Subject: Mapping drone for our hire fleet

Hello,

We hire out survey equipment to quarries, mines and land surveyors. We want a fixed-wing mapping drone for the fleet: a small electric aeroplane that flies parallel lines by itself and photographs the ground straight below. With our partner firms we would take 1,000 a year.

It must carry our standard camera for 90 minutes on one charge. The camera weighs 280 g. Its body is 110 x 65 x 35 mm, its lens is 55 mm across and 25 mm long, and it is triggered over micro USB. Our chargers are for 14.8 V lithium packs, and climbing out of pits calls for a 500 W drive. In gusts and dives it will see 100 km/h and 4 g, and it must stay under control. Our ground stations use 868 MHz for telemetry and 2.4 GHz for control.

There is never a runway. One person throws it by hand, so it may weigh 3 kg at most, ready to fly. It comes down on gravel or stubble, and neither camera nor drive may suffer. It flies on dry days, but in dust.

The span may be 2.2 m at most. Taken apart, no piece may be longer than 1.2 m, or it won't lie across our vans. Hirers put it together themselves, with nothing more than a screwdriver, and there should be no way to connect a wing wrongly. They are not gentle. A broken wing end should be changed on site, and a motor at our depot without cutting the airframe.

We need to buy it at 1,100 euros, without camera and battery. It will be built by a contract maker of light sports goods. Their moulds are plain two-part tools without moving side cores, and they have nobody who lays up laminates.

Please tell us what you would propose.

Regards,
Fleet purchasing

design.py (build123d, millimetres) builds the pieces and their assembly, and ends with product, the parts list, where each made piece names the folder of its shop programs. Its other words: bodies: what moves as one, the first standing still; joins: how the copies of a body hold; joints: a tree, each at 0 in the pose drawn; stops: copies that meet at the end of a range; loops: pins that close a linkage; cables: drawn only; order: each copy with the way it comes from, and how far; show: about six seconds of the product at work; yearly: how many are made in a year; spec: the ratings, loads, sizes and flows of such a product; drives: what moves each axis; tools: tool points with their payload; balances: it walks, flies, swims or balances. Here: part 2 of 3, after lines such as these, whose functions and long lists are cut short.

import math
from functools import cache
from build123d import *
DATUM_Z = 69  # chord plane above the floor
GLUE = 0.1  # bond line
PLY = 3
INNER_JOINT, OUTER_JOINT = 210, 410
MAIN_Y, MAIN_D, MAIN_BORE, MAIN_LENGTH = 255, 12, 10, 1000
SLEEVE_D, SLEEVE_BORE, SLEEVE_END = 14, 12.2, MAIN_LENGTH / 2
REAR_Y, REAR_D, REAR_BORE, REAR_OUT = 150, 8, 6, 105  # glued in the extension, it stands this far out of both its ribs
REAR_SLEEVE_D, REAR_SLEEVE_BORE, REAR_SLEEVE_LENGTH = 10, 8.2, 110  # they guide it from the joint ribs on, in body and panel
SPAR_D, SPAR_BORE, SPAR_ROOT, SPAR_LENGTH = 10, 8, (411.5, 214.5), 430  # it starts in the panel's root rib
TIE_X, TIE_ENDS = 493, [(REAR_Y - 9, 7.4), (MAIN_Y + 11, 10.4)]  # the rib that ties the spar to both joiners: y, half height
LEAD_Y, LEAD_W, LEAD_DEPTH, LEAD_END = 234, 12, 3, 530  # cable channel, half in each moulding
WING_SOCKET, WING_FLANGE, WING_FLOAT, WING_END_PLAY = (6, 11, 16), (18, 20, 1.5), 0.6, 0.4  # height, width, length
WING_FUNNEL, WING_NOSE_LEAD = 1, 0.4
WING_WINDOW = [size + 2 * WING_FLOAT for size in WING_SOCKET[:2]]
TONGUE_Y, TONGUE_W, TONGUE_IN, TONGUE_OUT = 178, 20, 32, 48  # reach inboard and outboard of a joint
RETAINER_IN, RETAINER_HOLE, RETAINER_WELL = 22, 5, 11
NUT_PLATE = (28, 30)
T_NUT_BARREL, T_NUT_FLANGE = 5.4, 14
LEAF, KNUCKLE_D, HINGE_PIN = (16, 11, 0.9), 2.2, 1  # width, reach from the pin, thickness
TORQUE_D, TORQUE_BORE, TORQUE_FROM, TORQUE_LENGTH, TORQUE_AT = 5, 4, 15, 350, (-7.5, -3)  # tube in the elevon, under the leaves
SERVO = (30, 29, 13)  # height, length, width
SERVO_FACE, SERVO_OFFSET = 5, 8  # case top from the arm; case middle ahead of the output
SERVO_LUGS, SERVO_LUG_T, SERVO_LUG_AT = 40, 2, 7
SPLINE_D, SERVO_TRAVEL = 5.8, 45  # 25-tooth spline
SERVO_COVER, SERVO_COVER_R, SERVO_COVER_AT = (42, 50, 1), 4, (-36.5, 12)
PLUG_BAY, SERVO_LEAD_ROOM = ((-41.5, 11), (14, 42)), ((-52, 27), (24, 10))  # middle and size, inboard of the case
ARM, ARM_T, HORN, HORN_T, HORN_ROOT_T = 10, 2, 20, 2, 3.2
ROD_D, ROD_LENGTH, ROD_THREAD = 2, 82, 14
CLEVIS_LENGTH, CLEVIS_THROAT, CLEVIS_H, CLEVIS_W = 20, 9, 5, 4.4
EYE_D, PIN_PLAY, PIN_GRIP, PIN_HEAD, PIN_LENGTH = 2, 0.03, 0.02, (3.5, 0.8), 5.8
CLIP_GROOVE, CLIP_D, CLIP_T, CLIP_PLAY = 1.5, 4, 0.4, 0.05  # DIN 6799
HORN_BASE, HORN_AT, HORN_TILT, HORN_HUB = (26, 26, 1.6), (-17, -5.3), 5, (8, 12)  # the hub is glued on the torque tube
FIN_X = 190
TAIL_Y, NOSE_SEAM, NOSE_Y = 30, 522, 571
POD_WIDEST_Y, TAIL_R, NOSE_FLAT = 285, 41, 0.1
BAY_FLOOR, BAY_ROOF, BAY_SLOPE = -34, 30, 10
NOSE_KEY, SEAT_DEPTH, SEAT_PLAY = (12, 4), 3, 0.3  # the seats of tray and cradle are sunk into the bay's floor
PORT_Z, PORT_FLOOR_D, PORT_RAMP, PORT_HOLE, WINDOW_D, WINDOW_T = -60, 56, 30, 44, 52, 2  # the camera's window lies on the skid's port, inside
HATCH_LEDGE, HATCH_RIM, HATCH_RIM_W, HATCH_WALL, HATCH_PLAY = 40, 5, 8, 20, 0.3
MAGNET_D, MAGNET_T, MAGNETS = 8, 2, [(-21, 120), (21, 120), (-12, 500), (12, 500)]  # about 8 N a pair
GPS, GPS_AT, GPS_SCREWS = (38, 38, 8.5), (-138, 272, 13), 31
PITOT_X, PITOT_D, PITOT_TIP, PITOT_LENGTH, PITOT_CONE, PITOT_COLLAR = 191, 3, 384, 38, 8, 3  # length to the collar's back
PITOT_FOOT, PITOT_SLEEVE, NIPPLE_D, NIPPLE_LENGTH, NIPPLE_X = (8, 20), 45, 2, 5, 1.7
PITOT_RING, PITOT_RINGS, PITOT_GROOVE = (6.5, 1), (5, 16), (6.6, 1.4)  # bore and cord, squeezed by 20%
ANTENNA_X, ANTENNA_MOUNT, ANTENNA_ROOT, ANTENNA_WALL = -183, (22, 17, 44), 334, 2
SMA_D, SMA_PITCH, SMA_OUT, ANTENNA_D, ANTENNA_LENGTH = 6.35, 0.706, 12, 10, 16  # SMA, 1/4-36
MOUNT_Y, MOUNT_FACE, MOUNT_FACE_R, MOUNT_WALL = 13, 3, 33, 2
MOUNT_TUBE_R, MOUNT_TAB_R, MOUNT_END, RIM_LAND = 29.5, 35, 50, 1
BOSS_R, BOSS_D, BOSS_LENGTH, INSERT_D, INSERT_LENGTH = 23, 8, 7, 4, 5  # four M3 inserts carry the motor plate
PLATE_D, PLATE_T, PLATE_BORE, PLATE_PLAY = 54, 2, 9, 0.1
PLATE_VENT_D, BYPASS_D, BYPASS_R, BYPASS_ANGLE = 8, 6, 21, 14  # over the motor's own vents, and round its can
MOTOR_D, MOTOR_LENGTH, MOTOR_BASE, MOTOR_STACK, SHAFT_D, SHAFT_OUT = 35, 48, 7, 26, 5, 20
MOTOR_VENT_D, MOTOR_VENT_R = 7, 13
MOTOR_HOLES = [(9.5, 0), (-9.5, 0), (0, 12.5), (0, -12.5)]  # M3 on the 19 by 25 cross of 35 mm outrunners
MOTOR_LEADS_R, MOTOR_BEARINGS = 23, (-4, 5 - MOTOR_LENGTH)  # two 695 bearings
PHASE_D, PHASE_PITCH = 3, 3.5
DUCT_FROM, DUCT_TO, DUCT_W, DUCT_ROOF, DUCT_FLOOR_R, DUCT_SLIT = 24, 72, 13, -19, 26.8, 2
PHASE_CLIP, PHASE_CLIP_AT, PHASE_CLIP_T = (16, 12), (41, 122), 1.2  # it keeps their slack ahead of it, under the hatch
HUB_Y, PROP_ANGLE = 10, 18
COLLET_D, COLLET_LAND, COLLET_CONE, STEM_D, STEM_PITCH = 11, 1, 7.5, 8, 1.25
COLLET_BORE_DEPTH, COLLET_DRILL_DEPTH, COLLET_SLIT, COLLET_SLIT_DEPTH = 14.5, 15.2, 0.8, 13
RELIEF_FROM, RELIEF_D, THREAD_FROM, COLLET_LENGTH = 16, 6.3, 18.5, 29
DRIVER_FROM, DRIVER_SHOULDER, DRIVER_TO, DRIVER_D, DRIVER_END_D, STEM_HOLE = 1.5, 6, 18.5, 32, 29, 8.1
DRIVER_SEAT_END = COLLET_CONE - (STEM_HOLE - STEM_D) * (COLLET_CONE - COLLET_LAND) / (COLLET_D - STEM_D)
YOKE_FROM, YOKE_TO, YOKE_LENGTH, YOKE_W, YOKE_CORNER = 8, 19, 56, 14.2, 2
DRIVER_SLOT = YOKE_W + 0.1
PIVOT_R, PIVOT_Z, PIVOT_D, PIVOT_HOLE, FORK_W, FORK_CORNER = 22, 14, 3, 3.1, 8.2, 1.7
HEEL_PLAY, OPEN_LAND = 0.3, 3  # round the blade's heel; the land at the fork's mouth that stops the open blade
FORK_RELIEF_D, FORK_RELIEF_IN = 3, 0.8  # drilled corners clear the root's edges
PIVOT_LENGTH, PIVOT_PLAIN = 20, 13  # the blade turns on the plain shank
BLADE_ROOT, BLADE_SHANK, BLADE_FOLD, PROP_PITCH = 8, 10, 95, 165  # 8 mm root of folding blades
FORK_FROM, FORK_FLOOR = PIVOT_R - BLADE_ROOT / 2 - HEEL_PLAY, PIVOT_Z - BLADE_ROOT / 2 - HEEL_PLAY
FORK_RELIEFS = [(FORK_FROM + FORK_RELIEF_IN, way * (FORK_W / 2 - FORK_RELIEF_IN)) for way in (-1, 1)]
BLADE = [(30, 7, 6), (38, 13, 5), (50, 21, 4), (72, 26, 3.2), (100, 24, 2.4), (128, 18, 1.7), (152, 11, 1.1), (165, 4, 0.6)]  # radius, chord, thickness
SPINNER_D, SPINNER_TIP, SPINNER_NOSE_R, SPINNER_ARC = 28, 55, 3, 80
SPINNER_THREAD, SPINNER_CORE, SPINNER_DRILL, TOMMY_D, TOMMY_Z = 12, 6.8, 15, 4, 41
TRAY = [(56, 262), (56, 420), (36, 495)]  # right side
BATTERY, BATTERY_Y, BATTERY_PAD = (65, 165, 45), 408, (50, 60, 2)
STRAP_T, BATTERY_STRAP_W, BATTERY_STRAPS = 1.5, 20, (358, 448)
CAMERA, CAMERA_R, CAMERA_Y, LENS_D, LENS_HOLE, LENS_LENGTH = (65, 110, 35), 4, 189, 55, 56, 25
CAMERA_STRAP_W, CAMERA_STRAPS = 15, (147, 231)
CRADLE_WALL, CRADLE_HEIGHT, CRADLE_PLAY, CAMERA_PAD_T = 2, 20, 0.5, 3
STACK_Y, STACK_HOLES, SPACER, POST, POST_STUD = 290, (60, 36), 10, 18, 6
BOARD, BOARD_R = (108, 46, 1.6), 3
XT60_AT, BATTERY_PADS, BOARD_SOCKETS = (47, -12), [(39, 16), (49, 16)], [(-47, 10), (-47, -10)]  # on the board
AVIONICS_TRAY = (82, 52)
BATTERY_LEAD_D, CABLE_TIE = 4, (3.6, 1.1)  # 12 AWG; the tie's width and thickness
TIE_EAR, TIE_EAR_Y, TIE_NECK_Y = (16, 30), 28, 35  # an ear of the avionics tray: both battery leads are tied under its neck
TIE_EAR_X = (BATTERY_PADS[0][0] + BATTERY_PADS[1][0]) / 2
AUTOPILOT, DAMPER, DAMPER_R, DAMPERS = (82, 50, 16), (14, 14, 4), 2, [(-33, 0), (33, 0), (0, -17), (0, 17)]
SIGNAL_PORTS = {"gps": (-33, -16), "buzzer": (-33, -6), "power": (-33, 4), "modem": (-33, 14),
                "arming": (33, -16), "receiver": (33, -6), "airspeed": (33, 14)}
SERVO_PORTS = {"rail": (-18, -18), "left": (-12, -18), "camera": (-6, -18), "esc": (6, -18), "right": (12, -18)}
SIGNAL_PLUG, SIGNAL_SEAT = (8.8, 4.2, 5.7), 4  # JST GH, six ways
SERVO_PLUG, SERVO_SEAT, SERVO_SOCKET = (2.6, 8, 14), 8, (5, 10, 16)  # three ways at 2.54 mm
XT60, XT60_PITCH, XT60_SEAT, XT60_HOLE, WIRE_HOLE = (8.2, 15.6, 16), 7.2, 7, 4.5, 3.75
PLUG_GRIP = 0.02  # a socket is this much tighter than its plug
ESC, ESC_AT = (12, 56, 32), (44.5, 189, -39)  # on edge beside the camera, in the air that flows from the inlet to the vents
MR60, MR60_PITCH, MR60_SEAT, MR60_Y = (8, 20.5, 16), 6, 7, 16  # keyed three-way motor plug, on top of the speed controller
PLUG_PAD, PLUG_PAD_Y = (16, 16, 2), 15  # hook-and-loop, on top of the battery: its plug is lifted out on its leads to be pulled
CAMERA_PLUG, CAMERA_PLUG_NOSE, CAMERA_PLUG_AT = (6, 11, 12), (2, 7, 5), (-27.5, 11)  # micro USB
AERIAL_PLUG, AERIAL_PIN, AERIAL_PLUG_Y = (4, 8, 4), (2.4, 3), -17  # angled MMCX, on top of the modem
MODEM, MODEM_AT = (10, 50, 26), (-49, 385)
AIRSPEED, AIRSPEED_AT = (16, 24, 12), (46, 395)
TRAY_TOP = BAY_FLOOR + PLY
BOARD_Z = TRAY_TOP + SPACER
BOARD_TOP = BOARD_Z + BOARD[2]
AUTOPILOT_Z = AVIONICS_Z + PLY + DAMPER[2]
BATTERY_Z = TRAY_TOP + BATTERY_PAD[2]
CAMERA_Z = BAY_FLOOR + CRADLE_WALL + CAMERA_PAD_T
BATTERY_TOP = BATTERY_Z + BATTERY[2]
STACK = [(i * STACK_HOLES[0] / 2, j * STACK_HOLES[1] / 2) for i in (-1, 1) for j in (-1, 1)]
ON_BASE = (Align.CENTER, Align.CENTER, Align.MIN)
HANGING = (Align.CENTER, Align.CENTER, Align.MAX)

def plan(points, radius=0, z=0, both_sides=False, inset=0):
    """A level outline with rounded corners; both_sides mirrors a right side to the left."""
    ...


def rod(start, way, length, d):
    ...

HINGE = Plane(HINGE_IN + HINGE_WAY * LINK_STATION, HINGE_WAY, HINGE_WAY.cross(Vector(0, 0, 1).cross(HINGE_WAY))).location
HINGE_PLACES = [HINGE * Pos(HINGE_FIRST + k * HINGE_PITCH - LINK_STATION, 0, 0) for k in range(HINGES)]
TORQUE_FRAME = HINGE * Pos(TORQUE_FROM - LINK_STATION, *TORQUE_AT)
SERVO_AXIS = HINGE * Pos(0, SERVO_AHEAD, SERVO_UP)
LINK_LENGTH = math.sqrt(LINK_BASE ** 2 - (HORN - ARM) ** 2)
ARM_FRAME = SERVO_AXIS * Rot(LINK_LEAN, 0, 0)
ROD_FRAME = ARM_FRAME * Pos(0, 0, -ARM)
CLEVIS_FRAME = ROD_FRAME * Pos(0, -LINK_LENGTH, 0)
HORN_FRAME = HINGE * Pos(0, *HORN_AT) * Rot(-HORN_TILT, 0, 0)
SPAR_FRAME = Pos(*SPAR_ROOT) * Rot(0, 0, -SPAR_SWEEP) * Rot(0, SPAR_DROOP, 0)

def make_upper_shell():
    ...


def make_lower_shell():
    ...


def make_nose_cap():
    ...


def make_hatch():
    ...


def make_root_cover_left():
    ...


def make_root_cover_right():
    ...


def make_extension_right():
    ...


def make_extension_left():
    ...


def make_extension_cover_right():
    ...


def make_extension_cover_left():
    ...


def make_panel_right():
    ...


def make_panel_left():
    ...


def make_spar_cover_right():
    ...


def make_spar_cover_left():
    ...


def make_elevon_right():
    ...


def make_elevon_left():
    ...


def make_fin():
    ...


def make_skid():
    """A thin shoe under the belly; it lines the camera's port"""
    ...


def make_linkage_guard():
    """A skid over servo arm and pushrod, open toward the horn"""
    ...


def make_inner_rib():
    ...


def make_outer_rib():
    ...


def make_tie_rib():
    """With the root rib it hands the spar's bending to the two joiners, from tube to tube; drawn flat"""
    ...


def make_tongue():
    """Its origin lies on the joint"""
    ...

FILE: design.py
def make_nut_plate():
    with BuildPart() as plate:
        with BuildSketch():
            RectangleRounded(*NUT_PLATE, 4)
            Circle(T_NUT_BARREL / 2 + 0.05, mode=Mode.SUBTRACT)
        extrude(amount=PLY)
    return plate.part


def make_battery_tray():
    with BuildPart() as tray:
        with BuildSketch():
            add(plan(TRAY, 8, both_sides=True))
            with Locations(*((way * (BATTERY[0] + STRAP_T) / 2, y) for way in (-1, 1) for y in BATTERY_STRAPS)):
                RectangleRounded(STRAP_T + 2, BATTERY_STRAP_W + 3, 1, mode=Mode.SUBTRACT)
            with Locations((0, STACK_Y)):
                RectangleRounded(40, 30, 8, mode=Mode.SUBTRACT)  # lightening windows
                with Locations(*STACK):
                    Circle(1.7, mode=Mode.SUBTRACT)
            with Locations((0, BATTERY_Y - 58), (0, BATTERY_Y + 58)):
                RectangleRounded(36, 40, 8, mode=Mode.SUBTRACT)
        extrude(amount=PLY)
    return tray.part


def make_avionics_tray():
    """Its ear takes the pull and the bending of the battery leads off their solder joints"""
    with BuildPart() as tray:
        with BuildSketch():
            RectangleRounded(*AVIONICS_TRAY, 5)
            with Locations((TIE_EAR_X, TIE_EAR_Y)):
                RectangleRounded(*TIE_EAR, 3)
            with Locations((TIE_EAR_X, TIE_NECK_Y)), GridLocations(2 * BATTERY_LEAD_D + 10, 0, 2, 1):
                RectangleRounded(10, CABLE_TIE[0] + 1.4, 0.5, mode=Mode.SUBTRACT)
            SlotOverall(42, 14, mode=Mode.SUBTRACT)
            with Locations(*STACK):
                Circle(1.7, mode=Mode.SUBTRACT)
        extrude(amount=PLY)
    return tray.part


def slab(size, radius):
    with BuildPart() as piece:
        with BuildSketch():
            RectangleRounded(size[0], size[1], radius)
        extrude(amount=size[2])
    return piece.part


def make_servo_cover():
    return slab(SERVO_COVER, SERVO_COVER_R)


def make_damper():
    return slab(DAMPER, DAMPER_R)


def make_camera_pad():
    with BuildPart() as pad:
        add(slab((*CAMERA[:2], CAMERA_PAD_T), CAMERA_R))
        Cylinder(LENS_HOLE / 2, 3 * CAMERA_PAD_T, mode=Mode.SUBTRACT)
    return pad.part


def make_power_board():
    """Current shunt, voltage divider and two 5 V regulators"""
    with BuildPart() as board:
        with BuildSketch():
            RectangleRounded(*BOARD[:2], BOARD_R)
            with Locations(*STACK):
                Circle(1.6, mode=Mode.SUBTRACT)
            with Locations(XT60_AT), GridLocations(0, XT60_PITCH, 1, 2):
                Circle(XT60_HOLE / 2, mode=Mode.SUBTRACT)
            with Locations(*BATTERY_PADS):
                Circle(WIRE_HOLE / 2, mode=Mode.SUBTRACT)
        extrude(amount=BOARD[2])
    return board.part


# ================================================================ plastic pieces
def phase_duct():
    """On the floor of the motor mount's tube, open at both ends"""
    wide = DUCT_W + 2 * MOUNT_WALL
    with BuildPart() as duct:
        with BuildSketch(Plane.XZ.offset(-DUCT_FROM)) as section:
            Circle(MOUNT_TUBE_R - 0.3)
            with Locations((0, DUCT_ROOF)):
                Rectangle(wide, MOUNT_TUBE_R, align=(Align.CENTER, Align.MAX), mode=Mode.INTERSECT)
            fillet(section.vertices().group_by(Axis.Y)[-1], MOUNT_WALL)
        extrude(amount=DUCT_TO - DUCT_FROM, dir=(0, 1, 0), taper=0.5)
        with BuildSketch(Plane.XZ.offset(-DUCT_FROM)) as bore:
            Circle(DUCT_FLOOR_R)
            with Locations((0, DUCT_ROOF - MOUNT_WALL)):
                Rectangle(DUCT_W, MOUNT_TUBE_R, align=(Align.CENTER, Align.MAX), mode=Mode.INTERSECT)
            fillet(bore.vertices(), 0.8)
        extrude(amount=DUCT_TO - DUCT_FROM, dir=(0, 1, 0), taper=-0.5, mode=Mode.SUBTRACT)
        with BuildSketch(Plane.XZ.offset(-DUCT_FROM)):  # the slit
            with Locations((-DUCT_W / 2 - MOUNT_WALL / 2, -math.sqrt(DUCT_FLOOR_R ** 2 - (wide / 2) ** 2))):
                Rectangle(2 * MOUNT_WALL, DUCT_SLIT, align=(Align.CENTER, Align.MIN))
        extrude(amount=DUCT_TO - DUCT_FROM, dir=(0, 1, 0), taper=-0.5, mode=Mode.SUBTRACT)
        with BuildSketch(Plane.XZ.offset(-DUCT_FROM)):  # the floor runs on aft, under the motor's lead outlet
            Circle(MOUNT_TUBE_R - 1)
            Circle(DUCT_FLOOR_R - 0.1, mode=Mode.SUBTRACT)
            Rectangle(wide, MOUNT_TUBE_R, align=(Align.CENTER, Align.MAX), mode=Mode.INTERSECT)
        extrude(amount=DUCT_FROM - MOUNT_Y - MOUNT_FACE, dir=(0, -1, 0), taper=0.5)
    return duct.part


def make_motor_mount():
    """A ring that caps the tail; its tube and two tabs are glued into the foam, and four bosses in its mouth carry the motor plate."""
    seat, face, rim_r, mouth = MOUNT_Y + MOUNT_FACE, MOUNT_Y + MOUNT_WALL, TAIL_R - 0.3, PLATE_D / 2 + PLATE_PLAY
    flare = (rim_r - MOUNT_FACE_R) / (TAIL_Y - MOUNT_Y)
    with BuildPart() as mount:
        with BuildSketch(Plane.XZ.offset(0.5 - face)):
            with GridLocations(MOUNT_TAB_R + MOUNT_TUBE_R - 1, 0, 2, 1):
                Rectangle(MOUNT_TAB_R - MOUNT_TUBE_R + 1, MOUNT_WALL)
        extrude(amount=face + 1.5 - MOUNT_END, taper=0.5)
        with BuildSketch():  # the tabs stay inside the skirt
            Polygon((0, MOUNT_Y), (MOUNT_FACE_R - 1, MOUNT_Y), (rim_r - 1, TAIL_Y), (rim_r - 1, MOUNT_END), (0, MOUNT_END), align=None)
        revolve(axis=Axis.Y, mode=Mode.INTERSECT)
        with BuildSketch() as section:
            Polygon((mouth + 0.5, MOUNT_Y), (MOUNT_FACE_R, MOUNT_Y), (rim_r, TAIL_Y - RIM_LAND), (rim_r, TAIL_Y), (rim_r - MOUNT_WALL, TAIL_Y),
                    (MOUNT_FACE_R + flare * MOUNT_WALL - MOUNT_WALL, face), (MOUNT_TUBE_R, face), (MOUNT_TUBE_R - 0.4, MOUNT_END),
                    (mouth + 0.4, MOUNT_END), (mouth, seat), (mouth, MOUNT_Y + 0.5), align=None)
            for corner, radius in (((MOUNT_FACE_R, MOUNT_Y), 2), ((MOUNT_TUBE_R, face), 0.8), ((MOUNT_FACE_R - 1, face), 0.8)):
                fillet(section.vertices().sort_by_distance(corner)[0], radius)
        revolve(axis=Axis.Y)
        with BuildSketch(Plane.XZ.offset(-seat)):
            with PolarLocations(BOSS_R, 4, 45):
                Circle(BOSS_D / 2)
                Rectangle(mouth - BOSS_R + 1, BOSS_D, align=(Align.MIN, Align.CENTER))
        extrude(amount=-BOSS_LENGTH, taper=0.5)
        with BuildSketch(Plane.XZ.offset(-seat)):
            with PolarLocations(BOSS_R, 4, 45):
                Circle(INSERT_D / 2)
        extrude(amount=-BOSS_LENGTH, mode=Mode.SUBTRACT)
        add(phase_duct())
    return mount.part


def make_antenna_mount():
    """A hollow block in the left leading edge, drawn along z from its root."""
    wide, high, long = ANTENNA_MOUNT
    with BuildPart() as mount:
        with BuildSketch():
            RectangleRounded(wide, high, 5)
        extrude(amount=long, taper=1)
        fillet(mount.edges().group_by(Axis.Z)[-1], 2)
        with BuildSketch():
            RectangleRounded(wide - 2 * ANTENNA_WALL, high - 2 * ANTENNA_WALL, 3)
        extrude(amount=long - ANTENNA_WALL, taper=1, mode=Mode.SUBTRACT)
        with Locations((0, 0, long)):
            Hole(6.5 / 2, ANTENNA_WALL)
    return mount.part


HORN_EYE = (HORN_FRAME.inverse() * CLEVIS_FRAME).position
HORN_HUB_AT = (HORN_FRAME.inverse() * TORQUE_FRAME).position


def make_horn():
    """Its hub is glued on the torque tube and its foot under the elevon; its reamed eye lies below the hinge"""
    wide, long, thick = HORN_BASE
    with BuildPart() as horn:
        with BuildSketch(Plane.YZ):
            with Locations((0, -thick / 2)):
                Rectangle(long, thick)
        extrude(amount=wide / 2, both=True, taper=0.5)
        with BuildSketch(Plane.YZ):
            eye = Vector(HORN_EYE.Y, HORN_EYE.Z)
            across = Vector(-eye.Y, eye.X).normalized() * 3
            Polygon((1 - long / 2, -thick / 2), eye - across, eye + across, (long / 2 - 0.5, -thick / 2), align=None)
            with Locations(eye):
                Circle(3)
                Circle(EYE_D / 2, mode=Mode.SUBTRACT)
        extrude(amount=HORN_ROOT_T / 2, both=True)
        with BuildSketch(Plane.XZ):  # the blade thins toward the clevis
            neck = HORN_EYE.Z + 6
            Polygon((HORN_ROOT_T / 2, -thick - 1), (HORN_T / 2, neck), (HORN_T / 2, -2 * HORN), (wide, -2 * HORN), (wide, -thick - 1), align=None)
            mirror(about=Plane.YZ)
        extrude(amount=2 * HORN, both=True, mode=Mode.SUBTRACT)
        with BuildSketch(Plane.YZ):
            with Locations((HORN_HUB_AT.Y, HORN_HUB_AT.Z)):
                Circle(HORN_HUB[0] / 2)
        extrude(amount=HORN_HUB[1] / 2, both=True, taper=0.5)
        add(rod((-wide, HORN_HUB_AT.Y, HORN_HUB_AT.Z), (1, 0, 0), 2 * wide, TORQUE_D + GLUE), mode=Mode.SUBTRACT)
    return horn.part


def strap_notches():
    with BuildPart() as notches:
        with BuildSketch():
            with Locations(*((way * (CAMERA[0] / 2 + 5), y - CAMERA_Y) for way in (-1, 1) for y in CAMERA_STRAPS)):
                Rectangle(10, CAMERA_STRAP_W + 2)
        extrude(amount=CRADLE_HEIGHT + 1, taper=-1)
    return notches.part


def make_camera_cradle():
    """A tray with a lens hole, notched for two straps"""
    inside = [s + 2 * CRADLE_PLAY for s in CAMERA[:2]]
    with BuildPart() as cradle:
        with BuildSketch():
            RectangleRounded(*(s + 2 * CRADLE_WALL for s in inside), CAMERA_R + CRADLE_WALL)
        extrude(amount=CRADLE_HEIGHT, taper=-1)
        with BuildSketch(Plane.XY.offset(CRADLE_WALL)):
            RectangleRounded(*inside, CAMERA_R)
        extrude(amount=CRADLE_HEIGHT, taper=-1, mode=Mode.SUBTRACT)
        fillet(cradle.faces().filter_by(Plane.XY).sort_by(Axis.Z)[1].edges(), CRADLE_PLAY)
        chamfer(cradle.faces().sort_by(Axis.Z)[-1].inner_wires()[0].edges(), 0.6)
        with BuildSketch():
            Circle(LENS_HOLE / 2)
        extrude(amount=CRADLE_WALL, taper=-1, mode=Mode.SUBTRACT)
        add(strap_notches(), mode=Mode.SUBTRACT)
    return cradle.part


# ================================================================ metal pieces
def turned(*points):
    """An outline (radius, z) revolved about z."""
    with BuildPart() as piece:
        with BuildSketch(Plane.XZ):
            Polygon(*points, align=None)
        revolve(axis=Axis.Z)
    return piece.part


def drill_point(d, angle=118):
    return d / 2 / math.tan(math.radians(angle / 2))


def cone_radius(z):
    """Of the collet's taper, and of the driver's seat on it."""
    return COLLET_D / 2 - (COLLET_D - STEM_D) / 2 * (z - COLLET_LAND) / (COLLET_CONE - COLLET_LAND)


def make_motor_plate():
    """It carries the motor, leads its heat out and comes off the tail with it; z points aft"""
    with BuildPart() as plate:
        with BuildSketch():
            Circle(PLATE_D / 2)
            Circle(PLATE_BORE / 2, mode=Mode.SUBTRACT)
            with Locations(*MOTOR_HOLES, *PolarLocations(BOSS_R, 4, 45).local_locations):
                Circle(1.7, mode=Mode.SUBTRACT)
            with PolarLocations(MOTOR_VENT_R, 4, 45):
                Circle(PLATE_VENT_D / 2, mode=Mode.SUBTRACT)
            for way in (-1, 1):
                with PolarLocations(BYPASS_R, 4, way * BYPASS_ANGLE):
                    Circle(BYPASS_D / 2, mode=Mode.SUBTRACT)
        extrude(amount=PLATE_T)
    return plate.part


def make_collet():
    """Split cone on the 5 mm motor shaft, with a left-hand M8 stem"""
    with BuildPart() as collet:
        add(turned((SHAFT_D / 2 + 0.3, 0), (COLLET_D / 2, 0), (COLLET_D / 2, COLLET_LAND), (STEM_D / 2, COLLET_CONE),
                   (STEM_D / 2, RELIEF_FROM), (RELIEF_D / 2, RELIEF_FROM), (RELIEF_D / 2, THREAD_FROM), (STEM_D / 2, THREAD_FROM),
                   (STEM_D / 2, COLLET_LENGTH - 0.8), (STEM_D / 2 - 0.8, COLLET_LENGTH), (0, COLLET_LENGTH),
                   (0, COLLET_DRILL_DEPTH + drill_point(SHAFT_D - 0.2)), (SHAFT_D / 2 - 0.1, COLLET_DRILL_DEPTH),
                   (SHAFT_D / 2 - 0.1, COLLET_BORE_DEPTH), (SHAFT_D / 2, COLLET_BORE_DEPTH), (SHAFT_D / 2, 0.3)))
        Box(2 * COLLET_D, COLLET_SLIT, COLLET_SLIT_DEPTH, align=ON_BASE, mode=Mode.SUBTRACT)
    return collet.part


def make_driver():
    """Closes the collet, and drives the yoke by the flanks of its slot."""
    with BuildPart() as driver:
        add(turned((cone_radius(DRIVER_FROM), DRIVER_FROM), (DRIVER_D / 2 - 0.5, DRIVER_FROM), (DRIVER_D / 2, DRIVER_FROM + 0.5),
                   (DRIVER_D / 2, DRIVER_SHOULDER), (DRIVER_END_D / 2, DRIVER_TO), (STEM_HOLE / 2, DRIVER_TO), (STEM_HOLE / 2, DRIVER_SEAT_END)))
        with Locations((0, 0, YOKE_FROM)):
            Box(2 * DRIVER_D, DRIVER_SLOT, DRIVER_TO, align=ON_BASE, mode=Mode.SUBTRACT)
    return driver.part


def fold_stop(z):
    """The radius at z of the face on which a folded blade's shank lies."""
    fold = math.radians(BLADE_FOLD)
    return PIVOT_R + ((z - PIVOT_Z) * math.cos(fold) - BLADE_ROOT / 2) / math.sin(fold)


def make_yoke():
    """Two forks that clear the blades' heels; a land on the floor stops a blade when open, a leaning face at the back when folded."""
    with BuildPart() as yoke:
        with BuildSketch(Plane.XY.offset(YOKE_FROM)):
            RectangleRounded(YOKE_LENGTH, YOKE_W, YOKE_CORNER)
            Circle(STEM_HOLE / 2, mode=Mode.SUBTRACT)
        extrude(amount=YOKE_TO - YOKE_FROM)
        with BuildSketch(Plane.XY.offset(PIVOT_Z - BLADE_ROOT / 2)):
            with GridLocations(2 * FORK_FROM + 20, 0, 2, 1):
                RectangleRounded(20, FORK_W, FORK_CORNER)
        extrude(amount=YOKE_TO, mode=Mode.SUBTRACT)
        with BuildSketch(Plane.XY.offset(FORK_FLOOR)):
            with Locations((FORK_FROM, 0)):
                RectangleRounded(YOKE_LENGTH / 2 - OPEN_LAND - FORK_FROM, FORK_W, FORK_CORNER, align=(Align.MIN, Align.CENTER))
            with Locations(*FORK_RELIEFS):
                Circle(FORK_RELIEF_D / 2)
            mirror(about=Plane.YZ)
        extrude(amount=YOKE_TO, mode=Mode.SUBTRACT)
        with BuildSketch(Plane.XZ):
            Polygon((fold_stop(PIVOT_Z), PIVOT_Z), (PIVOT_R, PIVOT_Z), (PIVOT_R, YOKE_TO), (fold_stop(YOKE_TO), YOKE_TO), align=None)
            mirror(about=Plane.YZ)
        extrude(amount=FORK_RELIEFS[1][1], both=True, mode=Mode.SUBTRACT)
        with Locations((-PIVOT_R, 0, PIVOT_Z), (PIVOT_R, 0, PIVOT_Z)):
            Cylinder(PIVOT_HOLE / 2, 2 * YOKE_W, rotation=(90, 0, 0), mode=Mode.SUBTRACT)
    return yoke.part


def spinner_blend():
    """Centre of the spinner's flank arc, and the point where that arc meets the round nose, as (radius, z)."""
    base, nose = Vector(SPINNER_D / 2, YOKE_TO), Vector(0, SPINNER_TIP - SPINNER_NOSE_R)
    run, far = (nose - base).length, SPINNER_ARC - SPINNER_NOSE_R
    along, way = (SPINNER_ARC ** 2 - far ** 2 + run ** 2) / (2 * run), (nose - base).normalized()
    centre = base + way * along + Vector(-way.Y, way.X) * math.sqrt(SPINNER_ARC ** 2 - along ** 2)
    return centre, nose + (nose - centre).normalized() * SPINNER_NOSE_R


def make_spinner():
    """The collet's nut, tightened by a tommy bar."""
    blend, core = spinner_blend()[1], SPINNER_CORE
    with BuildPart() as spinner:
        with BuildSketch(Plane.XZ):
            with BuildLine():
                Polyline((0, SPINNER_TIP), (0, YOKE_TO + SPINNER_DRILL + drill_point(core)), (core / 2, YOKE_TO + SPINNER_DRILL),
                         (core / 2, YOKE_TO + SPINNER_THREAD), (STEM_D / 2, YOKE_TO + SPINNER_THREAD), (STEM_D / 2, YOKE_TO), (SPINNER_D / 2, YOKE_TO))
                RadiusArc((SPINNER_D / 2, YOKE_TO), blend, -SPINNER_ARC)
                RadiusArc(blend, (0, SPINNER_TIP), -SPINNER_NOSE_R)
            make_face()
        revolve(axis=Axis.Z)
        with Locations((0, 0, TOMMY_Z)):
            Cylinder(TOMMY_D / 2, SPINNER_D, rotation=(0, 90, 0), mode=Mode.SUBTRACT)
    return spinner.part


def make_pushrod():
    """Straight, along z, with M2 for a clevis at each end"""
    with BuildPart() as pushrod:
        Cylinder(ROD_D / 2, ROD_LENGTH, align=ON_BASE)
    return pushrod.part


# ================================================================ bought units
def tube(d, bore, length, mouth=0):
    """Along z, with a lead-in at each end: outside, or in the bore if `mouth` gives its size."""
    r, lead = bore / 2, min(0.4, (d - bore) / 5)
    if mouth:
        return turned((r + mouth, 0), (d / 2, 0), (d / 2, length), (r + mouth, length), (r, length - 2 * mouth), (r, 2 * mouth))
    return turned((r, 0), (d / 2 - lead, 0), (d / 2, lead), (d / 2, length - lead), (d / 2 - lead, length), (r, length))


def make_motor_stator():
    """Base, bearing tube and twelve wound teeth; z points aft from the mounting face"""
    with BuildPart() as stator:
        Cylinder(MOTOR_D / 2, MOTOR_BASE, align=HANGING)
        with Locations((0, 2.5 - MOTOR_LEADS_R, 0)):
            Box(DUCT_W - 1, 9, MOTOR_BASE, align=HANGING)  # lead outlet
        Cylinder(7.5, MOTOR_LENGTH - 5, align=HANGING)
        with BuildSketch(Plane.XY.offset(-MOTOR_BASE - 4)):
            Circle(14)
            with PolarLocations(12, 12):
                Rectangle(6, 1.2, mode=Mode.SUBTRACT)
        extrude(amount=-MOTOR_STACK)
        Cylinder(4, MOTOR_LENGTH, align=HANGING, mode=Mode.SUBTRACT)
        with Locations(*((0, 0, z) for z in MOTOR_BEARINGS)):
            Cylinder(13 / 2, 4, align=ON_BASE, mode=Mode.SUBTRACT)
        with Locations(*MOTOR_HOLES):
            Cylinder(1.5, MOTOR_BASE, align=HANGING, mode=Mode.SUBTRACT)
        with PolarLocations(MOTOR_VENT_R, 4, 45):
            Cylinder(MOTOR_VENT_D / 2, MOTOR_BASE, align=HANGING, mode=Mode.SUBTRACT)
    return stator.part


def make_motor_rotor():
    """Magnet can, vented end and shaft"""
    end, r = -MOTOR_LENGTH, MOTOR_D / 2
    with BuildPart() as rotor:
        add(turned((0, end), (r - 3, end), (r, end + 3), (r, -MOTOR_BASE - 1), (14.4, -MOTOR_BASE - 1), (14.4, end + 4), (3.6, end + 4),
                   (3.6, end + 5), (SHAFT_D / 2, end + 5), (SHAFT_D / 2, 0), (3.6, 0), (3.6, 1), (SHAFT_D / 2, 1),
                   (SHAFT_D / 2, SHAFT_OUT - 0.5), (SHAFT_D / 2 - 0.5, SHAFT_OUT), (0, SHAFT_OUT)))
        with Locations((0, 0, end)), PolarLocations(9.5, 6):
            Cylinder(3, 4, align=ON_BASE, mode=Mode.SUBTRACT)
    return rotor.part


def make_blade():
    """Folding blade of a 13 x 6.5 inch propeller: its pivot is the y axis."""
    def section(radius, chord, thickness):
        angle = min(math.degrees(math.atan(PROP_PITCH / (2 * math.pi * radius))), 35)
        with BuildSketch(Plane.YZ.offset(radius - PIVOT_R)) as foil:
            Ellipse(chord / 2, thickness / 2, rotation=angle)
        return foil.sketch
    with BuildPart() as blade:
        loft([section(*row) for row in BLADE])
        with BuildSketch(Plane.XZ):
            Circle(BLADE_ROOT / 2)
            Rectangle(BLADE_SHANK, BLADE_ROOT, align=(Align.MIN, Align.CENTER))
            Circle(PIVOT_D / 2 + 0.04, mode=Mode.SUBTRACT)
        extrude(amount=BLADE_ROOT / 2, both=True)
    return blade.part


def spline(x0, x1, d=SPLINE_D):
    """The servo's 25-tooth output spline, along x."""
    radii = (d / 2, d / 2 - 0.3)
    with BuildPart() as teeth:
        with BuildSketch(Plane.YZ.offset(x0)):
            Polygon(*((radii[k % 2] * math.cos(k * math.pi / 25), radii[k % 2] * math.sin(k * math.pi / 25)) for k in range(50)), align=None)
        extrude(amount=x1 - x0)
    return teeth.part


def make_servo_case():
    """Its output axis is x"""
    high, long, wide = SERVO
    with BuildPart() as case:
        with BuildSketch(Plane.YZ.offset(-SERVO_FACE)):
            with Locations((SERVO_OFFSET, 0)):
                RectangleRounded(long, wide, 1)
        extrude(amount=-high)
        with Locations((-SERVO_FACE - SERVO_LUG_AT, SERVO_OFFSET, 0)):
            Box(SERVO_LUG_T, SERVO_LUGS, wide - 1)
        add(rod((-SERVO_FACE, 0, 0), (-1, 0, 0), 8, SPLINE_D + 0.06), mode=Mode.SUBTRACT)
    return case.part


def make_servo_output():
    with BuildPart() as output:
        add([rod((-SERVO_FACE, 0, 0), (-1, 0, 0), 8, SPLINE_D), spline(-SERVO_FACE, -ARM_T / 2)])
        add(rod((0, 0, 0), (-1, 0, 0), 7, 2), mode=Mode.SUBTRACT)
    return output.part


def make_servo_arm():
    with BuildPart() as arm:
        with BuildSketch(Plane.YZ):
            SlotCenterToCenter(2 * ARM, 5.6, rotation=90)
            with GridLocations(0, 2 * ARM, 1, 2):
                Circle(EYE_D / 2, mode=Mode.SUBTRACT)
        extrude(amount=ARM_T / 2, both=True)
        add(rod((ARM_T / 2, 0, 0), (-1, 0, 0), SERVO_FACE + ARM_T / 2 - 0.5, 8.5))
        add([spline(-SERVO_FACE, -ARM_T / 2, SPLINE_D - 0.04), rod((ARM_T, 0, 0), (-1, 0, 0), 5, 2.2)], mode=Mode.SUBTRACT)
    return arm.part


def make_clevis():
    """Its pin's axis is x; the rod screws in along y"""
    with BuildPart() as clevis:
        with BuildSketch(Plane.YZ):
            Circle(CLEVIS_H / 2)
            Rectangle(CLEVIS_THROAT + 3, CLEVIS_H, align=(Align.MIN, Align.CENTER))
        extrude(amount=CLEVIS_W / 2, both=True)
        add(rod((0, CLEVIS_LENGTH, 0), (0, -1, 0), CLEVIS_LENGTH - CLEVIS_THROAT, CLEVIS_W - 0.2))
        Box(HORN_T + 0.3, 2 * CLEVIS_THROAT, 2 * CLEVIS_H, mode=Mode.SUBTRACT)
        add(rod((-CLEVIS_W, 0, 0), (1, 0, 0), 2 * CLEVIS_W, EYE_D - PIN_PLAY - PIN_GRIP), mode=Mode.SUBTRACT)
        add(rod((0, CLEVIS_THROAT, 0), (0, 1, 0), CLEVIS_LENGTH, ROD_D), mode=Mode.SUBTRACT)
    return clevis.part

def make_clevis_pin():
    """Head on z = 0, and a groove for the clip just past the clevis"""
    r, (head_d, head), near = (EYE_D - PIN_PLAY) / 2, PIN_HEAD, -CLEVIS_W - CLIP_PLAY
    far = near - CLIP_T - CLIP_PLAY
    return turned((0, head), (head_d / 2, head), (head_d / 2, 0), (r, 0), (r, near), (CLIP_GROOVE / 2, near), (CLIP_GROOVE / 2, far), (r, far),
                  (r, 0.3 - PIN_LENGTH), (r - 0.3, -PIN_LENGTH), (0, -PIN_LENGTH))


def make_clevis_clip():
    """E-clip, open toward x"""
    with BuildPart() as clip:
        with BuildSketch():
            Circle(CLIP_D / 2)
            Circle(CLIP_GROOVE / 2, mode=Mode.SUBTRACT)
            Rectangle(CLIP_D, 0.85 * CLIP_GROOVE, align=(Align.MIN, Align.CENTER), mode=Mode.SUBTRACT)
        extrude(amount=CLIP_T)
    return clip.part


def hinge_leaf(way):
    """Half of a pinned hinge about x: the wing's, with the pin (1), or the elevon's (-1)"""
    wide, reach, thick = LEAF
    root = KNUCKLE_D / 2 + 0.2
    knuckles = [(-wide / 2, wide / 4), (wide / 4, wide / 4)] if way > 0 else [(0.1 - wide / 4, wide / 2 - 0.2)]
    with BuildPart() as leaf:
        with BuildSketch():
            with Locations((0, way * (root + reach) / 2)):
                Rectangle(wide, reach - root)
                with GridLocations(wide / 3, 0, 3, 1):
                    Circle(1.2, mode=Mode.SUBTRACT)  # the glue keys through these
            for x, long in knuckles:
                with Locations((x + long / 2, way * root / 2)):
                    Rectangle(long, root)
        extrude(amount=thick / 2, both=True)
        add([rod((x, 0, 0), (1, 0, 0), long, KNUCKLE_D) for x, long in knuckles])
        add(rod((-wide / 2, 0, 0), (1, 0, 0), wide, HINGE_PIN + 0.06 * (way < 0)), mode=Mode.ADD if way > 0 else Mode.SUBTRACT)
    return leaf.part


def make_battery():
    with BuildPart() as battery:
        Box(*BATTERY, align=ON_BASE)
        fillet(battery.edges(), 3)
    return battery.part


def make_camera():
    """Lens down, through the belly"""
    with BuildPart() as camera:
        add(slab(CAMERA, CAMERA_R))
        add(turned((0, 0), (0, 2 - LENS_LENGTH), (17, 2 - LENS_LENGTH), (20, -LENS_LENGTH), (LENS_D / 2 - 3, -LENS_LENGTH),
                   (LENS_D / 2 - 3, -12), (LENS_D / 2, -11), (LENS_D / 2, 0)))
        with Locations((0, 0, CAMERA[2])):
            Box(46, 60, 0.5, align=HANGING, mode=Mode.SUBTRACT)  # screen
        with Locations((*CAMERA_PLUG_AT, CAMERA[2] - CAMERA_PLUG_NOSE[2])):
            add(keyed(CAMERA_PLUG_NOSE, PLUG_GRIP), mode=Mode.SUBTRACT)
    return camera.part


def strap(wide, high, band):
    """A closed hook-and-loop band round a load, along y"""
    with BuildPart() as loop:
        with BuildSketch(Plane.XZ):
            with Locations((0, high / 2)):
                RectangleRounded(wide + 2 * STRAP_T, high + 2 * STRAP_T, STRAP_T)
                Rectangle(wide, high, mode=Mode.SUBTRACT)
        extrude(amount=band / 2, both=True)
    return loop.part


def make_cable_tie():
    """Drawn tight round the ear's neck, which stands on z = 0, and both leads under it"""
    (wide, thick), d = CABLE_TIE, BATTERY_LEAD_D
    with BuildPart() as tie:
        with BuildSketch(Plane.XZ):
            with Locations((0, (PLY - d) / 2)):
                RectangleRounded(2 * d + 2 * thick, PLY + d + 2 * thick, thick)
                Rectangle(2 * d, PLY + d, mode=Mode.SUBTRACT)
            with Locations((0, PLY + 2)):
                Rectangle(5, 4)  # its ratchet head
        extrude(amount=wide / 2, both=True)
    return tie.part


def make_phase_clip():
    """A self-adhesive foot, and a sprung finger that shuts over three leads side by side"""
    (wide, long), t, room = PHASE_CLIP, PHASE_CLIP_T, 2 * PHASE_PITCH + PHASE_D + 0.5
    with BuildPart() as clip:
        with BuildSketch(Plane.XZ):
            Rectangle(room + 2 * t, PHASE_D + 2 * t, align=(Align.CENTER, Align.MIN))
            with Locations((0, t)):
                Rectangle(room, PHASE_D, align=(Align.CENTER, Align.MIN), mode=Mode.SUBTRACT)
                Rectangle(wide, PHASE_D / 2, align=(Align.MAX, Align.MIN), mode=Mode.SUBTRACT)
        extrude(amount=long / 4, both=True)
        add(slab((wide, long, t), 1))
    return clip.part


def make_autopilot():
    with BuildPart() as case:
        add(slab(AUTOPILOT, 4))
        chamfer(case.edges().group_by(Axis.Z)[-1], 1)
        for ports, plug, seat in ((SIGNAL_PORTS, SIGNAL_PLUG, SIGNAL_SEAT), (SERVO_PORTS, SERVO_PLUG, SERVO_SEAT)):
            with Locations(*((x, y, AUTOPILOT[2] - seat) for x, y in ports.values())):
                add(keyed(plug, PLUG_GRIP), mode=Mode.SUBTRACT)
    return case.part


def keyed(size, less=0, key=0.8):
    """A plug's body along z: two bevelled corners let it in one way only."""
    with BuildPart() as plug:
        Box(size[0] - less, size[1] - less, size[2], align=ON_BASE)
        chamfer(plug.edges().filter_by(Axis.Z).group_by(Axis.X)[-1], key)
    return plug.part


def socket(size, plug, seat, funnel=0):
    with BuildPart() as shroud:
        Box(*size, align=ON_BASE)
        with Locations((0, 0, size[2] - seat)):
            add(keyed(plug, PLUG_GRIP), mode=Mode.SUBTRACT)
        if funnel:
            chamfer(shroud.faces().sort_by(Axis.Z)[-1].inner_wires()[0].edges(), funnel)
    return shroud.part


def plug(nose, body):
    """A keyed nose on z = 0, and the body that the fingers take."""
    with BuildPart() as piece:
        add(keyed(nose))
        with Locations((0, 0, nose[2])):
            Box(*body, align=ON_BASE)
    return piece.part


def make_wing_socket():
    """Along z, up to its funnel in the joint's face"""
    with BuildPart() as piece:
        with Locations((0, 0, WING_SOCKET[2] - PLY - GLUE)):
            Box(*WING_FLANGE, align=HANGING)
        Box(*WING_SOCKET, align=ON_BASE, mode=Mode.SUBTRACT)
        add(socket(WING_SOCKET, SERVO_PLUG, SERVO_SEAT, WING_FUNNEL))
    return piece.part


def make_wing_plug():
    """Along z, from the tip of its nose"""
    with BuildPart() as piece:
        add(plug((*SERVO_PLUG[:2], SERVO_SEAT), (*(size - 2 * GLUE for size in WING_WINDOW), WING_SOCKET[2])))
        chamfer(piece.edges().group_by(Axis.Z)[0], WING_NOSE_LEAD)
        with Locations((0, 0, SERVO_SEAT + PLY)):
            Box(*WING_FLANGE, align=ON_BASE)
    return piece.part


XT60_NOSE, XT60_GRIP = (XT60[0] - 1.6, XT60[1] - 1.6, XT60_SEAT), (*XT60[:2], XT60[2] - XT60_SEAT)
MR60_NOSE, MR60_GRIP = (MR60[0] - 1.6, MR60[1] - 1.6, MR60_SEAT), (*MR60[:2], MR60[2] - MR60_SEAT)
BOARD_SOCKET = (SIGNAL_PLUG[0] + 2, SIGNAL_PLUG[1] + 1.6, SIGNAL_SEAT + 1)


def make_speed_controller():
    with BuildPart() as controller:
        add(slab(ESC, 3))
        with Locations((ESC[0] / 2, 0, ESC[2] / 2)), GridLocations(0, 4, 1, 10):
            Box(4, 2, ESC[2] - 6, mode=Mode.SUBTRACT)  # cooling ribs
        with Locations((0, MR60_Y, ESC[2] - MR60_SEAT)):
            add(keyed(MR60_NOSE, PLUG_GRIP), mode=Mode.SUBTRACT)
    return controller.part


def make_modem():
    with BuildPart() as modem:
        add(slab(MODEM, 2))
        add(rod((0, AERIAL_PLUG_Y, MODEM[2]), (0, 0, -1), AERIAL_PIN[1], AERIAL_PIN[0] - PLUG_GRIP), mode=Mode.SUBTRACT)
    return modem.part


def make_aerial_plug():
    with BuildPart() as piece:
        with Locations((0, (AERIAL_PLUG[0] - AERIAL_PLUG[1]) / 2, 0)):
            Box(*AERIAL_PLUG, align=ON_BASE)
        add(rod((0, 0, 0), (0, 0, -1), AERIAL_PIN[1], AERIAL_PIN[0]))
    return piece.part


def make_gps():
    with BuildPart() as module:
        add(slab((*GPS[:2], GPS[2] - 2), 4))
        add(slab((26, 26, GPS[2]), 3))  # patch aerial
        with Locations((0, 0, GPS[2] - 2)), GridLocations(GPS_SCREWS, GPS_SCREWS, 2, 2):
            Cylinder(2, 1.2, align=ON_BASE)  # screw heads
    return module.part


def make_airspeed_sensor():
    with BuildPart() as sensor:
        add(slab(AIRSPEED, 1))
        add([rod((x, 0, AIRSPEED[2] / 2), (0, -1, 0), AIRSPEED[1] / 2 + 5, 2.4) for x in (-4, 4)])
    return sensor.part


def make_pitot():
    """Pitot-static probe along z, from the back of its collar; its foot has two ring grooves and a nipple for each hose."""
    (d, long), (groove_d, groove_w), r, collar = PITOT_FOOT, PITOT_GROOVE, PITOT_D / 2, REAR_SLEEVE_D / 2
    grooves = [corner for z in PITOT_RINGS for corner in ((d / 2, groove_w / 2 - z), (groove_d / 2, groove_w / 2 - z),
                                                          (groove_d / 2, -groove_w / 2 - z), (d / 2, -groove_w / 2 - z))]
    with BuildPart() as probe:
        add(turned((0, PITOT_LENGTH), (r, PITOT_LENGTH), (r, PITOT_COLLAR + PITOT_CONE), (collar, PITOT_COLLAR), (collar, 0), (d / 2, 0),
                   *grooves, (d / 2, 0.8 - long), (d / 2 - 0.8, -long), (0, -long)))
        add([rod((x, 0, -long), (0, 0, -1), NIPPLE_LENGTH, NIPPLE_D) for x in (-NIPPLE_X, NIPPLE_X)])
        add(rod((0, 0, 0), (0, 0, 1), PITOT_LENGTH, 1.2), mode=Mode.SUBTRACT)
    return probe.part


def make_pitot_ring():
    bore, cord = PITOT_RING
    with BuildPart() as ring:
        Torus((bore + cord) / 2, cord / 2)
    return ring.part


def hexagon(across, z0, z1, bore=0):
    with BuildPart() as piece:
        with BuildSketch(Plane.XY.offset(z0)):
            RegularPolygon(across / 2, 6, major_radius=False)
            if bore:
                Circle(bore / 2, mode=Mode.SUBTRACT)
        extrude(amount=z1 - z0)
    return piece.part


def make_sma_socket():
    """z = 0 is the outside of the wall that it passes."""
    with BuildPart() as jack:
        add(hexagon(8, -ANTENNA_WALL - 3, -ANTENNA_WALL))
        add(rod((0, 0, -ANTENNA_WALL), (0, 0, 1), ANTENNA_WALL + SMA_OUT, SMA_D))
    return jack.part


def make_antenna():
    r = ANTENNA_D / 2
    return turned((SMA_D / 2, 0), (r, 0), (r, ANTENNA_LENGTH - 2), (r - 2, ANTENNA_LENGTH), (0, ANTENNA_LENGTH), (0, 5), (SMA_D / 2, 5))


def make_tray_post():
    with BuildPart() as post:
        add([hexagon(5.5, 0, POST), rod((0, 0, 0), (0, 0, -1), POST_STUD, 3)])
        add(rod((0, 0, POST), (0, 0, -1), 8, 3), mode=Mode.SUBTRACT)
    return post.part


def screw(d, length, head_d, head, crown, key=0):
    """Head on z = 0; key is the size of its hexagon socket, or 0 for a cross recess."""
    with BuildPart() as piece:
        add(turned((0, -length), (0.38 * d, -length), (d / 2, 0.12 * d - length), (d / 2, 0), (head_d / 2, 0),
                   (head_d / 2, head - min(crown, 0.55 * head)), (head_d / 2 - crown, head), (0, head)))
        with BuildSketch(Plane.XY.offset(head)):
            if key:
                RegularPolygon(key / 2, 6, major_radius=False)
            else:
                Rectangle(0.5 * head_d, 0.2 * d)
                Rectangle(0.2 * d, 0.5 * head_d)
        extrude(amount=-0.55 * head, mode=Mode.SUBTRACT)
    return piece.part


def locknut(d, across, flats, high):
    with BuildPart() as nut:
        add([hexagon(across, 0, flats, d), turned((d / 2, flats), (across / 2 - 0.15, flats), (across / 2 - 0.5, high), (d / 2, high))])
    return nut.part


# ================================================================ places
def opposite(place, flip):
    """The same place on the left wing, for a piece that is symmetric along its own axis `flip`."""
    frame, turn = Plane(place), lambda v: Vector(-v.X, v.Y, v.Z)
    return Plane(turn(frame.origin), turn(frame.x_dir) * (-1 if flip == "x" else 1), turn(frame.z_dir) * (-1 if flip == "z" else 1)).location


def pair(place, flip="x"):
    """Right, then left."""
    return [DATUM * place, DATUM * opposite(place, flip)]


def at(x, y, z):
    return DATUM * Pos(x, y, z)


DATUM = Pos(0, 0, DATUM_Z)
JOINTS = (INNER_JOINT, OUTER_JOINT)
ALONG_X, ALONG_Y, FLIP = Plane.YZ.location, Rot(-90, 0, 0), Rot(180, 0, 0)
MOTOR = at(0, MOUNT_Y + MOUNT_FACE, 0) * Rot(90, 0, 0)
HUB = at(0, HUB_Y, 0) * Rot(90, 0, 0) * Rot(0, 0, -PROP_ANGLE)
PIVOTS = [HUB * Rot(0, 0, turn) * Pos(PIVOT_R, 0, PIVOT_Z) for turn in (0, 180)]
PIVOT_WAY = Plane(HUB).y_dir
ANTENNA = at(ANTENNA_X, ANTENNA_ROOT, 0) * ALONG_Y
SMA = ANTENNA * Pos(0, 0, ANTENNA_MOUNT[2])
PITOT = at(PITOT_X, PITOT_TIP - PITOT_LENGTH, 0) * ALONG_Y
AUTOPILOT_TOP = AUTOPILOT_Z + AUTOPILOT[2]
RETAINERS = [place for joint in JOINTS for place in pair(Pos(joint - RETAINER_IN, TONGUE_Y, 0))]
# Each wing joint has a socket, flush with its face; z runs outboard
WING_SOCKETS = [place for joint in JOINTS for place in pair(Pos(joint - WING_SOCKET[2], LEAD_Y, 0) * Rot(0, 90, 0), "y")]
# The servo's own plug lies on edge beside it; z runs aft
SERVO_SOCKET_FRAME = SERVO_AXIS * Pos(PLUG_BAY[0][0], PLUG_BAY[0][1] + 11, (SERVO[2] - SERVO_SOCKET[1]) / 2) * Rot(90, 0, 0)
PIN_FRAMES = [CLEVIS_FRAME, ROD_FRAME * Rot(0, 0, 180)]  # at the horn, and at the servo arm
CLEVISES = [place for frame in PIN_FRAMES for place in pair(frame, "z")]
CLEVIS_CLIPS = [place for frame in PIN_FRAMES for place in pair(frame * Pos(-CLEVIS_W / 2 - CLIP_PLAY, 0, 0) * Rot(0, -90, 0), "y")]  # open upward
XT60_PLACE = at(XT60_AT[0], STACK_Y + XT60_AT[1], BOARD_TOP)
# The battery's plug and socket lie flat on their pad; z runs to the left
MAIN_PLUG_Y, MAIN_PLUG_Z = BATTERY_Y + PLUG_PAD_Y, BATTERY_TOP + PLUG_PAD[2] + XT60[0] / 2
MAIN_PLUG = at(XT60[2], MAIN_PLUG_Y, MAIN_PLUG_Z) * Rot(0, -90, 0)
PLATE_SCREWS = [MOTOR * Rot(0, 0, turn) * Pos(BOSS_R, 0, 0) for turn in (45, 135, 225, 315)]
BOARD_SOCKET_PLACES = [at(x, STACK_Y + y, BOARD_TOP) * Rot(0, 0, 90) for x, y in BOARD_SOCKETS]


if __name__ == "__main__":
    fin, tongue, nut_plate, inner_rib, outer_rib = make_fin(), make_tongue(), make_nut_plate(), make_inner_rib(), make_outer_rib()
    t_nut = turned((2, 0), (T_NUT_BARREL / 2, 0), (T_NUT_BARREL / 2, PLY), (T_NUT_FLANGE / 2, PLY), (T_NUT_FLANGE / 2, PLY + 1), (2, PLY + 1))
    extension_sleeve = tube(SLEEVE_D, SLEEVE_BORE, OUTER_JOINT - INNER_JOINT)
    panel_sleeve = tube(SLEEVE_D, SLEEVE_BORE, SLEEVE_END - OUTER_JOINT)
    rear_joiner, spar = tube(REAR_D, REAR_BORE, OUTER_JOINT - INNER_JOINT + 2 * REAR_OUT), tube(SPAR_D, SPAR_BORE, SPAR_LENGTH)
    rear_sleeve, pitot_sleeve = (tube(REAR_SLEEVE_D, REAR_SLEEVE_BORE, length, 0.4) for length in (REAR_SLEEVE_LENGTH, PITOT_SLEEVE))
    tie_rib, torque_tube, guard = make_tie_rib(), tube(TORQUE_D, TORQUE_BORE, TORQUE_LENGTH), make_linkage_guard()
    fixed_leaf, moving_leaf = hinge_leaf(1), hinge_leaf(-1)
    servo_case, servo_output, servo_arm, servo_cover = make_servo_case(), make_servo_output(), make_servo_arm(), make_servo_cover()
    pushrod, clevis, horn, blade = make_pushrod(), make_clevis(), make_horn(), make_blade()
    bearing, magnet = tube(13, SHAFT_D + 0.04, 4), rod((0, 0, 0), (0, 0, 1), MAGNET_T, MAGNET_D)
    pivot_nut, pitot_ring = locknut(PIVOT_D, 5.5, 2.4, 4), make_pitot_ring()
    retainer, arm_screw, tray_screw = screw(4, 8, 8, 3.1, 1.6), screw(2, 6, 4, 1.6, 0.8), screw(3, 8, 5.6, 2.4, 1.2)
    clevis_pin, clevis_clip = make_clevis_pin(), make_clevis_clip()
    motor_screw, pivot_screw = screw(3, 6, 5.7, 1.65, 1.7, 2), screw(PIVOT_D, PIVOT_LENGTH, 5.5, 3, 0.3, 2.5)
    insert = turned((1.5, 0), (INSERT_D / 2, 0), (INSERT_D / 2, -INSERT_LENGTH), (1.5, -INSERT_LENGTH))
    spacer, post, damper, clevis_nut = hexagon(5.5, 0, SPACER, 3), make_tray_post(), make_damper(), hexagon(4, 0, 1.6, ROD_D)
    battery_strap = strap(BATTERY[0], BATTERY_TOP - BAY_FLOOR, BATTERY_STRAP_W)
    camera_strap = strap(CAMERA[0], CAMERA_Z + CAMERA[2] - BAY_FLOOR, CAMERA_STRAP_W)
    signal_plug, servo_plug = keyed(SIGNAL_PLUG), keyed(SERVO_PLUG)
    servo_socket, board_socket = socket(SERVO_SOCKET, SERVO_PLUG, SERVO_SEAT), socket(BOARD_SOCKET, SIGNAL_PLUG, SIGNAL_SEAT)
    wing_socket, wing_plug = make_wing_socket(), make_wing_plug()
    panel_light = lambda d: turned((0, -13), (d / 2, -13), (d / 2, 0), (d / 2 - 1, 0), (d / 2 - 1, 1.2), (d / 2 - 1.6, 1.8), (0, 1.8))

    assembly = Compound(children=[
        DATUM * make_lower_shell(),  # Lower shell-1
        DATUM * make_upper_shell(),  # Upper shell-1
        DATUM * make_nose_cap(),  # Nose cap-1
        DATUM * make_hatch(),  # Hatch-1
        DATUM * make_skid(),  # Skid-1
        at(0, CAMERA_Y, PORT_Z) * rod((0, 0, 0), (0, 0, 1), WINDOW_T, WINDOW_D),  # Camera window-1
        DATUM * make_root_cover_right(),  # Root cover right-1
        DATUM * make_root_cover_left(),  # Root cover left-1
        *[place * fin for place in pair(Pos(FIN_X, 0, 0))],  # Fin
        *[at(x, y, z) * magnet for z in (HATCH_LEDGE - MAGNET_T, HATCH_LEDGE) for x, y in MAGNETS],  # Magnet
        DATUM * make_extension_right(),  # Extension right-1
        DATUM * make_extension_left(),  # Extension left-1
        DATUM * make_extension_cover_right(),  # Extension cover right-1
        DATUM * make_extension_cover_left(),  # Extension cover left-1
        DATUM * make_panel_right(),  # Panel right-1
        DATUM * make_panel_left(),  # Panel left-1
        DATUM * make_spar_cover_right(),  # Spar cover right-1
        DATUM * make_spar_cover_left(),  # Spar cover left-1
        DATUM * make_elevon_right(),  # Elevon right-1
        DATUM * make_elevon_left(),  # Elevon left-1
        *[at(x, 0, 0) * ALONG_X * inner_rib for x in (INNER_JOINT - PLY, -INNER_JOINT, INNER_JOINT, -INNER_JOINT - PLY)],  # Inner rib
        *[at(x, 0, 0) * ALONG_X * outer_rib for x in (OUTER_JOINT - PLY, -OUTER_JOINT, OUTER_JOINT, -OUTER_JOINT - PLY)],  # Outer rib
        *[at(x, 0, 0) * ALONG_X * tie_rib for x in (TIE_X, -TIE_X - PLY)],  # Tie rib
        at(-MAIN_LENGTH / 2, MAIN_Y, 0) * ALONG_X * tube(MAIN_D, MAIN_BORE, MAIN_LENGTH),  # Main joiner-1
        at(-INNER_JOINT, MAIN_Y, 0) * ALONG_X * tube(SLEEVE_D, SLEEVE_BORE, 2 * INNER_JOINT),  # Body sleeve-1
        *[place * extension_sleeve for place in pair(Pos(INNER_JOINT, MAIN_Y, 0) * ALONG_X)],  # Extension sleeve
        *[place * panel_sleeve for place in pair(Pos(OUTER_JOINT, MAIN_Y, 0) * ALONG_X)],  # Panel sleeve
        *[place * rear_joiner for place in pair(Pos(INNER_JOINT - REAR_OUT, REAR_Y, 0) * ALONG_X)],  # Rear joiner
        *[place * rear_sleeve for x in (INNER_JOINT - PLY - REAR_SLEEVE_LENGTH, OUTER_JOINT + PLY) for place in pair(Pos(x, REAR_Y, 0) * ALONG_X)],  # Rear sleeve
        *[place * spar for place in pair(SPAR_FRAME * ALONG_X)],  # Spar
        *[place * tongue for joint in JOINTS for place in pair(Pos(joint, TONGUE_Y, -PLY), "y")],  # Tongue
        *[place * nut_plate for place in RETAINERS],  # Nut plate
        *[place * t_nut for place in RETAINERS],  # T-nut
        *[place * Pos(0, 0, -PLY) * FLIP * retainer for place in RETAINERS],  # Wing screw
        *[place * wing_socket for place in WING_SOCKETS],  # Wing socket
        *[place * Pos(0, 0, WING_SOCKET[2] - SERVO_SEAT) * wing_plug for place in WING_SOCKETS],  # Wing plug
        *[place * fixed_leaf for hinge in HINGE_PLACES for place in pair(hinge)],  # Wing leaf
        *[place * moving_leaf for hinge in HINGE_PLACES for place in pair(hinge)],  # Elevon leaf
        *[place * torque_tube for place in pair(TORQUE_FRAME * ALONG_X)],  # Torque tube
        *[place * servo_case for place in pair(SERVO_AXIS, "z")],  # Servo
        *[place * servo_output for place in pair(ARM_FRAME, "z")],  # Servo output
        *[place * servo_arm for place in pair(ARM_FRAME, "z")],  # Servo arm
        *[place * arm_screw for place in pair(SERVO_AXIS * Pos(ARM_T / 2, 0, 0) * ALONG_X)],  # Arm screw
        *[place * servo_socket for place in pair(SERVO_SOCKET_FRAME, "y")],  # Servo socket
        *[place * servo_cover for place in pair(SERVO_AXIS * Pos(*SERVO_COVER_AT, -SERVO[2] / 2 - SERVO_COVER[2]))],  # Servo cover
        *[place * guard for place in pair(HINGE)],  # Linkage guard
        *[place * pushrod for place in pair(CLEVIS_FRAME * Pos(0, (LINK_LENGTH - ROD_LENGTH) / 2, 0) * ALONG_Y)],  # Pushrod
        *[place * clevis for place in CLEVISES],  # Clevis
        *[place * Pos(0, CLEVIS_LENGTH, 0) * ALONG_Y * clevis_nut for place in CLEVISES],  # Clevis nut
        *[place * Pos(CLEVIS_W / 2, 0, 0) * ALONG_X * clevis_pin for place in CLEVISES],  # Clevis pin
        *[place * clevis_clip for place in CLEVIS_CLIPS],  # Clevis clip
        *[place * horn for place in pair(HORN_FRAME)],  # Horn
        DATUM * make_motor_mount(),  # Motor mount-1
        *[place * insert for place in PLATE_SCREWS],  # Mount insert
        MOTOR * make_motor_plate(),  # Motor plate-1
        MOTOR * make_motor_stator(),  # Motor stator-1
        MOTOR * make_motor_rotor(),  # Motor rotor-1
        *[MOTOR * Pos(0, 0, z) * bearing for z in MOTOR_BEARINGS],  # Motor bearing
        *[MOTOR * Pos(x, y, PLATE_T) * motor_screw for x, y in MOTOR_HOLES],  # Motor screw
        *[place * Pos(0, 0, PLATE_T) * motor_screw for place in PLATE_SCREWS],  # Motor screw
        HUB * make_collet(),  # Collet-1
        HUB * make_driver(),  # Driver-1
        HUB * make_yoke(),  # Yoke-1
        HUB * make_spinner(),  # Spinner-1
        *[place * blade for place in PIVOTS],  # Blade
        *[place * Pos(0, YOKE_W / 2, 0) * ALONG_Y * pivot_screw for place in PIVOTS],  # Pivot screw
        *[place * Pos(0, -YOKE_W / 2, 0) * ALONG_Y * FLIP * pivot_nut for place in PIVOTS],  # Pivot nut
        at(*ESC_AT) * make_speed_controller(),  # Speed controller-1
        at(*ESC_AT) * Pos(0, MR60_Y, ESC[2] - MR60_SEAT) * plug(MR60_NOSE, MR60_GRIP),  # Motor plug-1
        at(*PHASE_CLIP_AT, BAY_FLOOR + SEAT_DEPTH) * make_phase_clip(),  # Phase clip-1
        at(0, 0, BAY_FLOOR) * make_battery_tray(),  # Battery tray-1
        at(0, BATTERY_Y, TRAY_TOP) * slab(BATTERY_PAD, 2),  # Battery pad-1
        at(0, BATTERY_Y, BATTERY_Z) * make_battery(),  # Battery-1
        *[at(0, y, BAY_FLOOR) * battery_strap for y in BATTERY_STRAPS],  # Battery strap
        at(0, CAMERA_Y, BAY_FLOOR) * make_camera_cradle(),  # Camera cradle-1
        at(0, CAMERA_Y, BAY_FLOOR + CRADLE_WALL) * make_camera_pad(),  # Camera pad-1
        at(0, CAMERA_Y, CAMERA_Z) * make_camera(),  # Camera-1
        at(0, CAMERA_Y, CAMERA_Z) * Pos(*CAMERA_PLUG_AT, CAMERA[2] - CAMERA_PLUG_NOSE[2]) * plug(CAMERA_PLUG_NOSE, CAMERA_PLUG),  # Camera plug-1
        *[at(0, y, BAY_FLOOR) * camera_strap for y in CAMERA_STRAPS],  # Camera strap
        *[at(x, STACK_Y + y, TRAY_TOP) * spacer for x, y in STACK],  # Board spacer
        at(0, STACK_Y, BOARD_Z) * make_power_board(),  # Power board-1
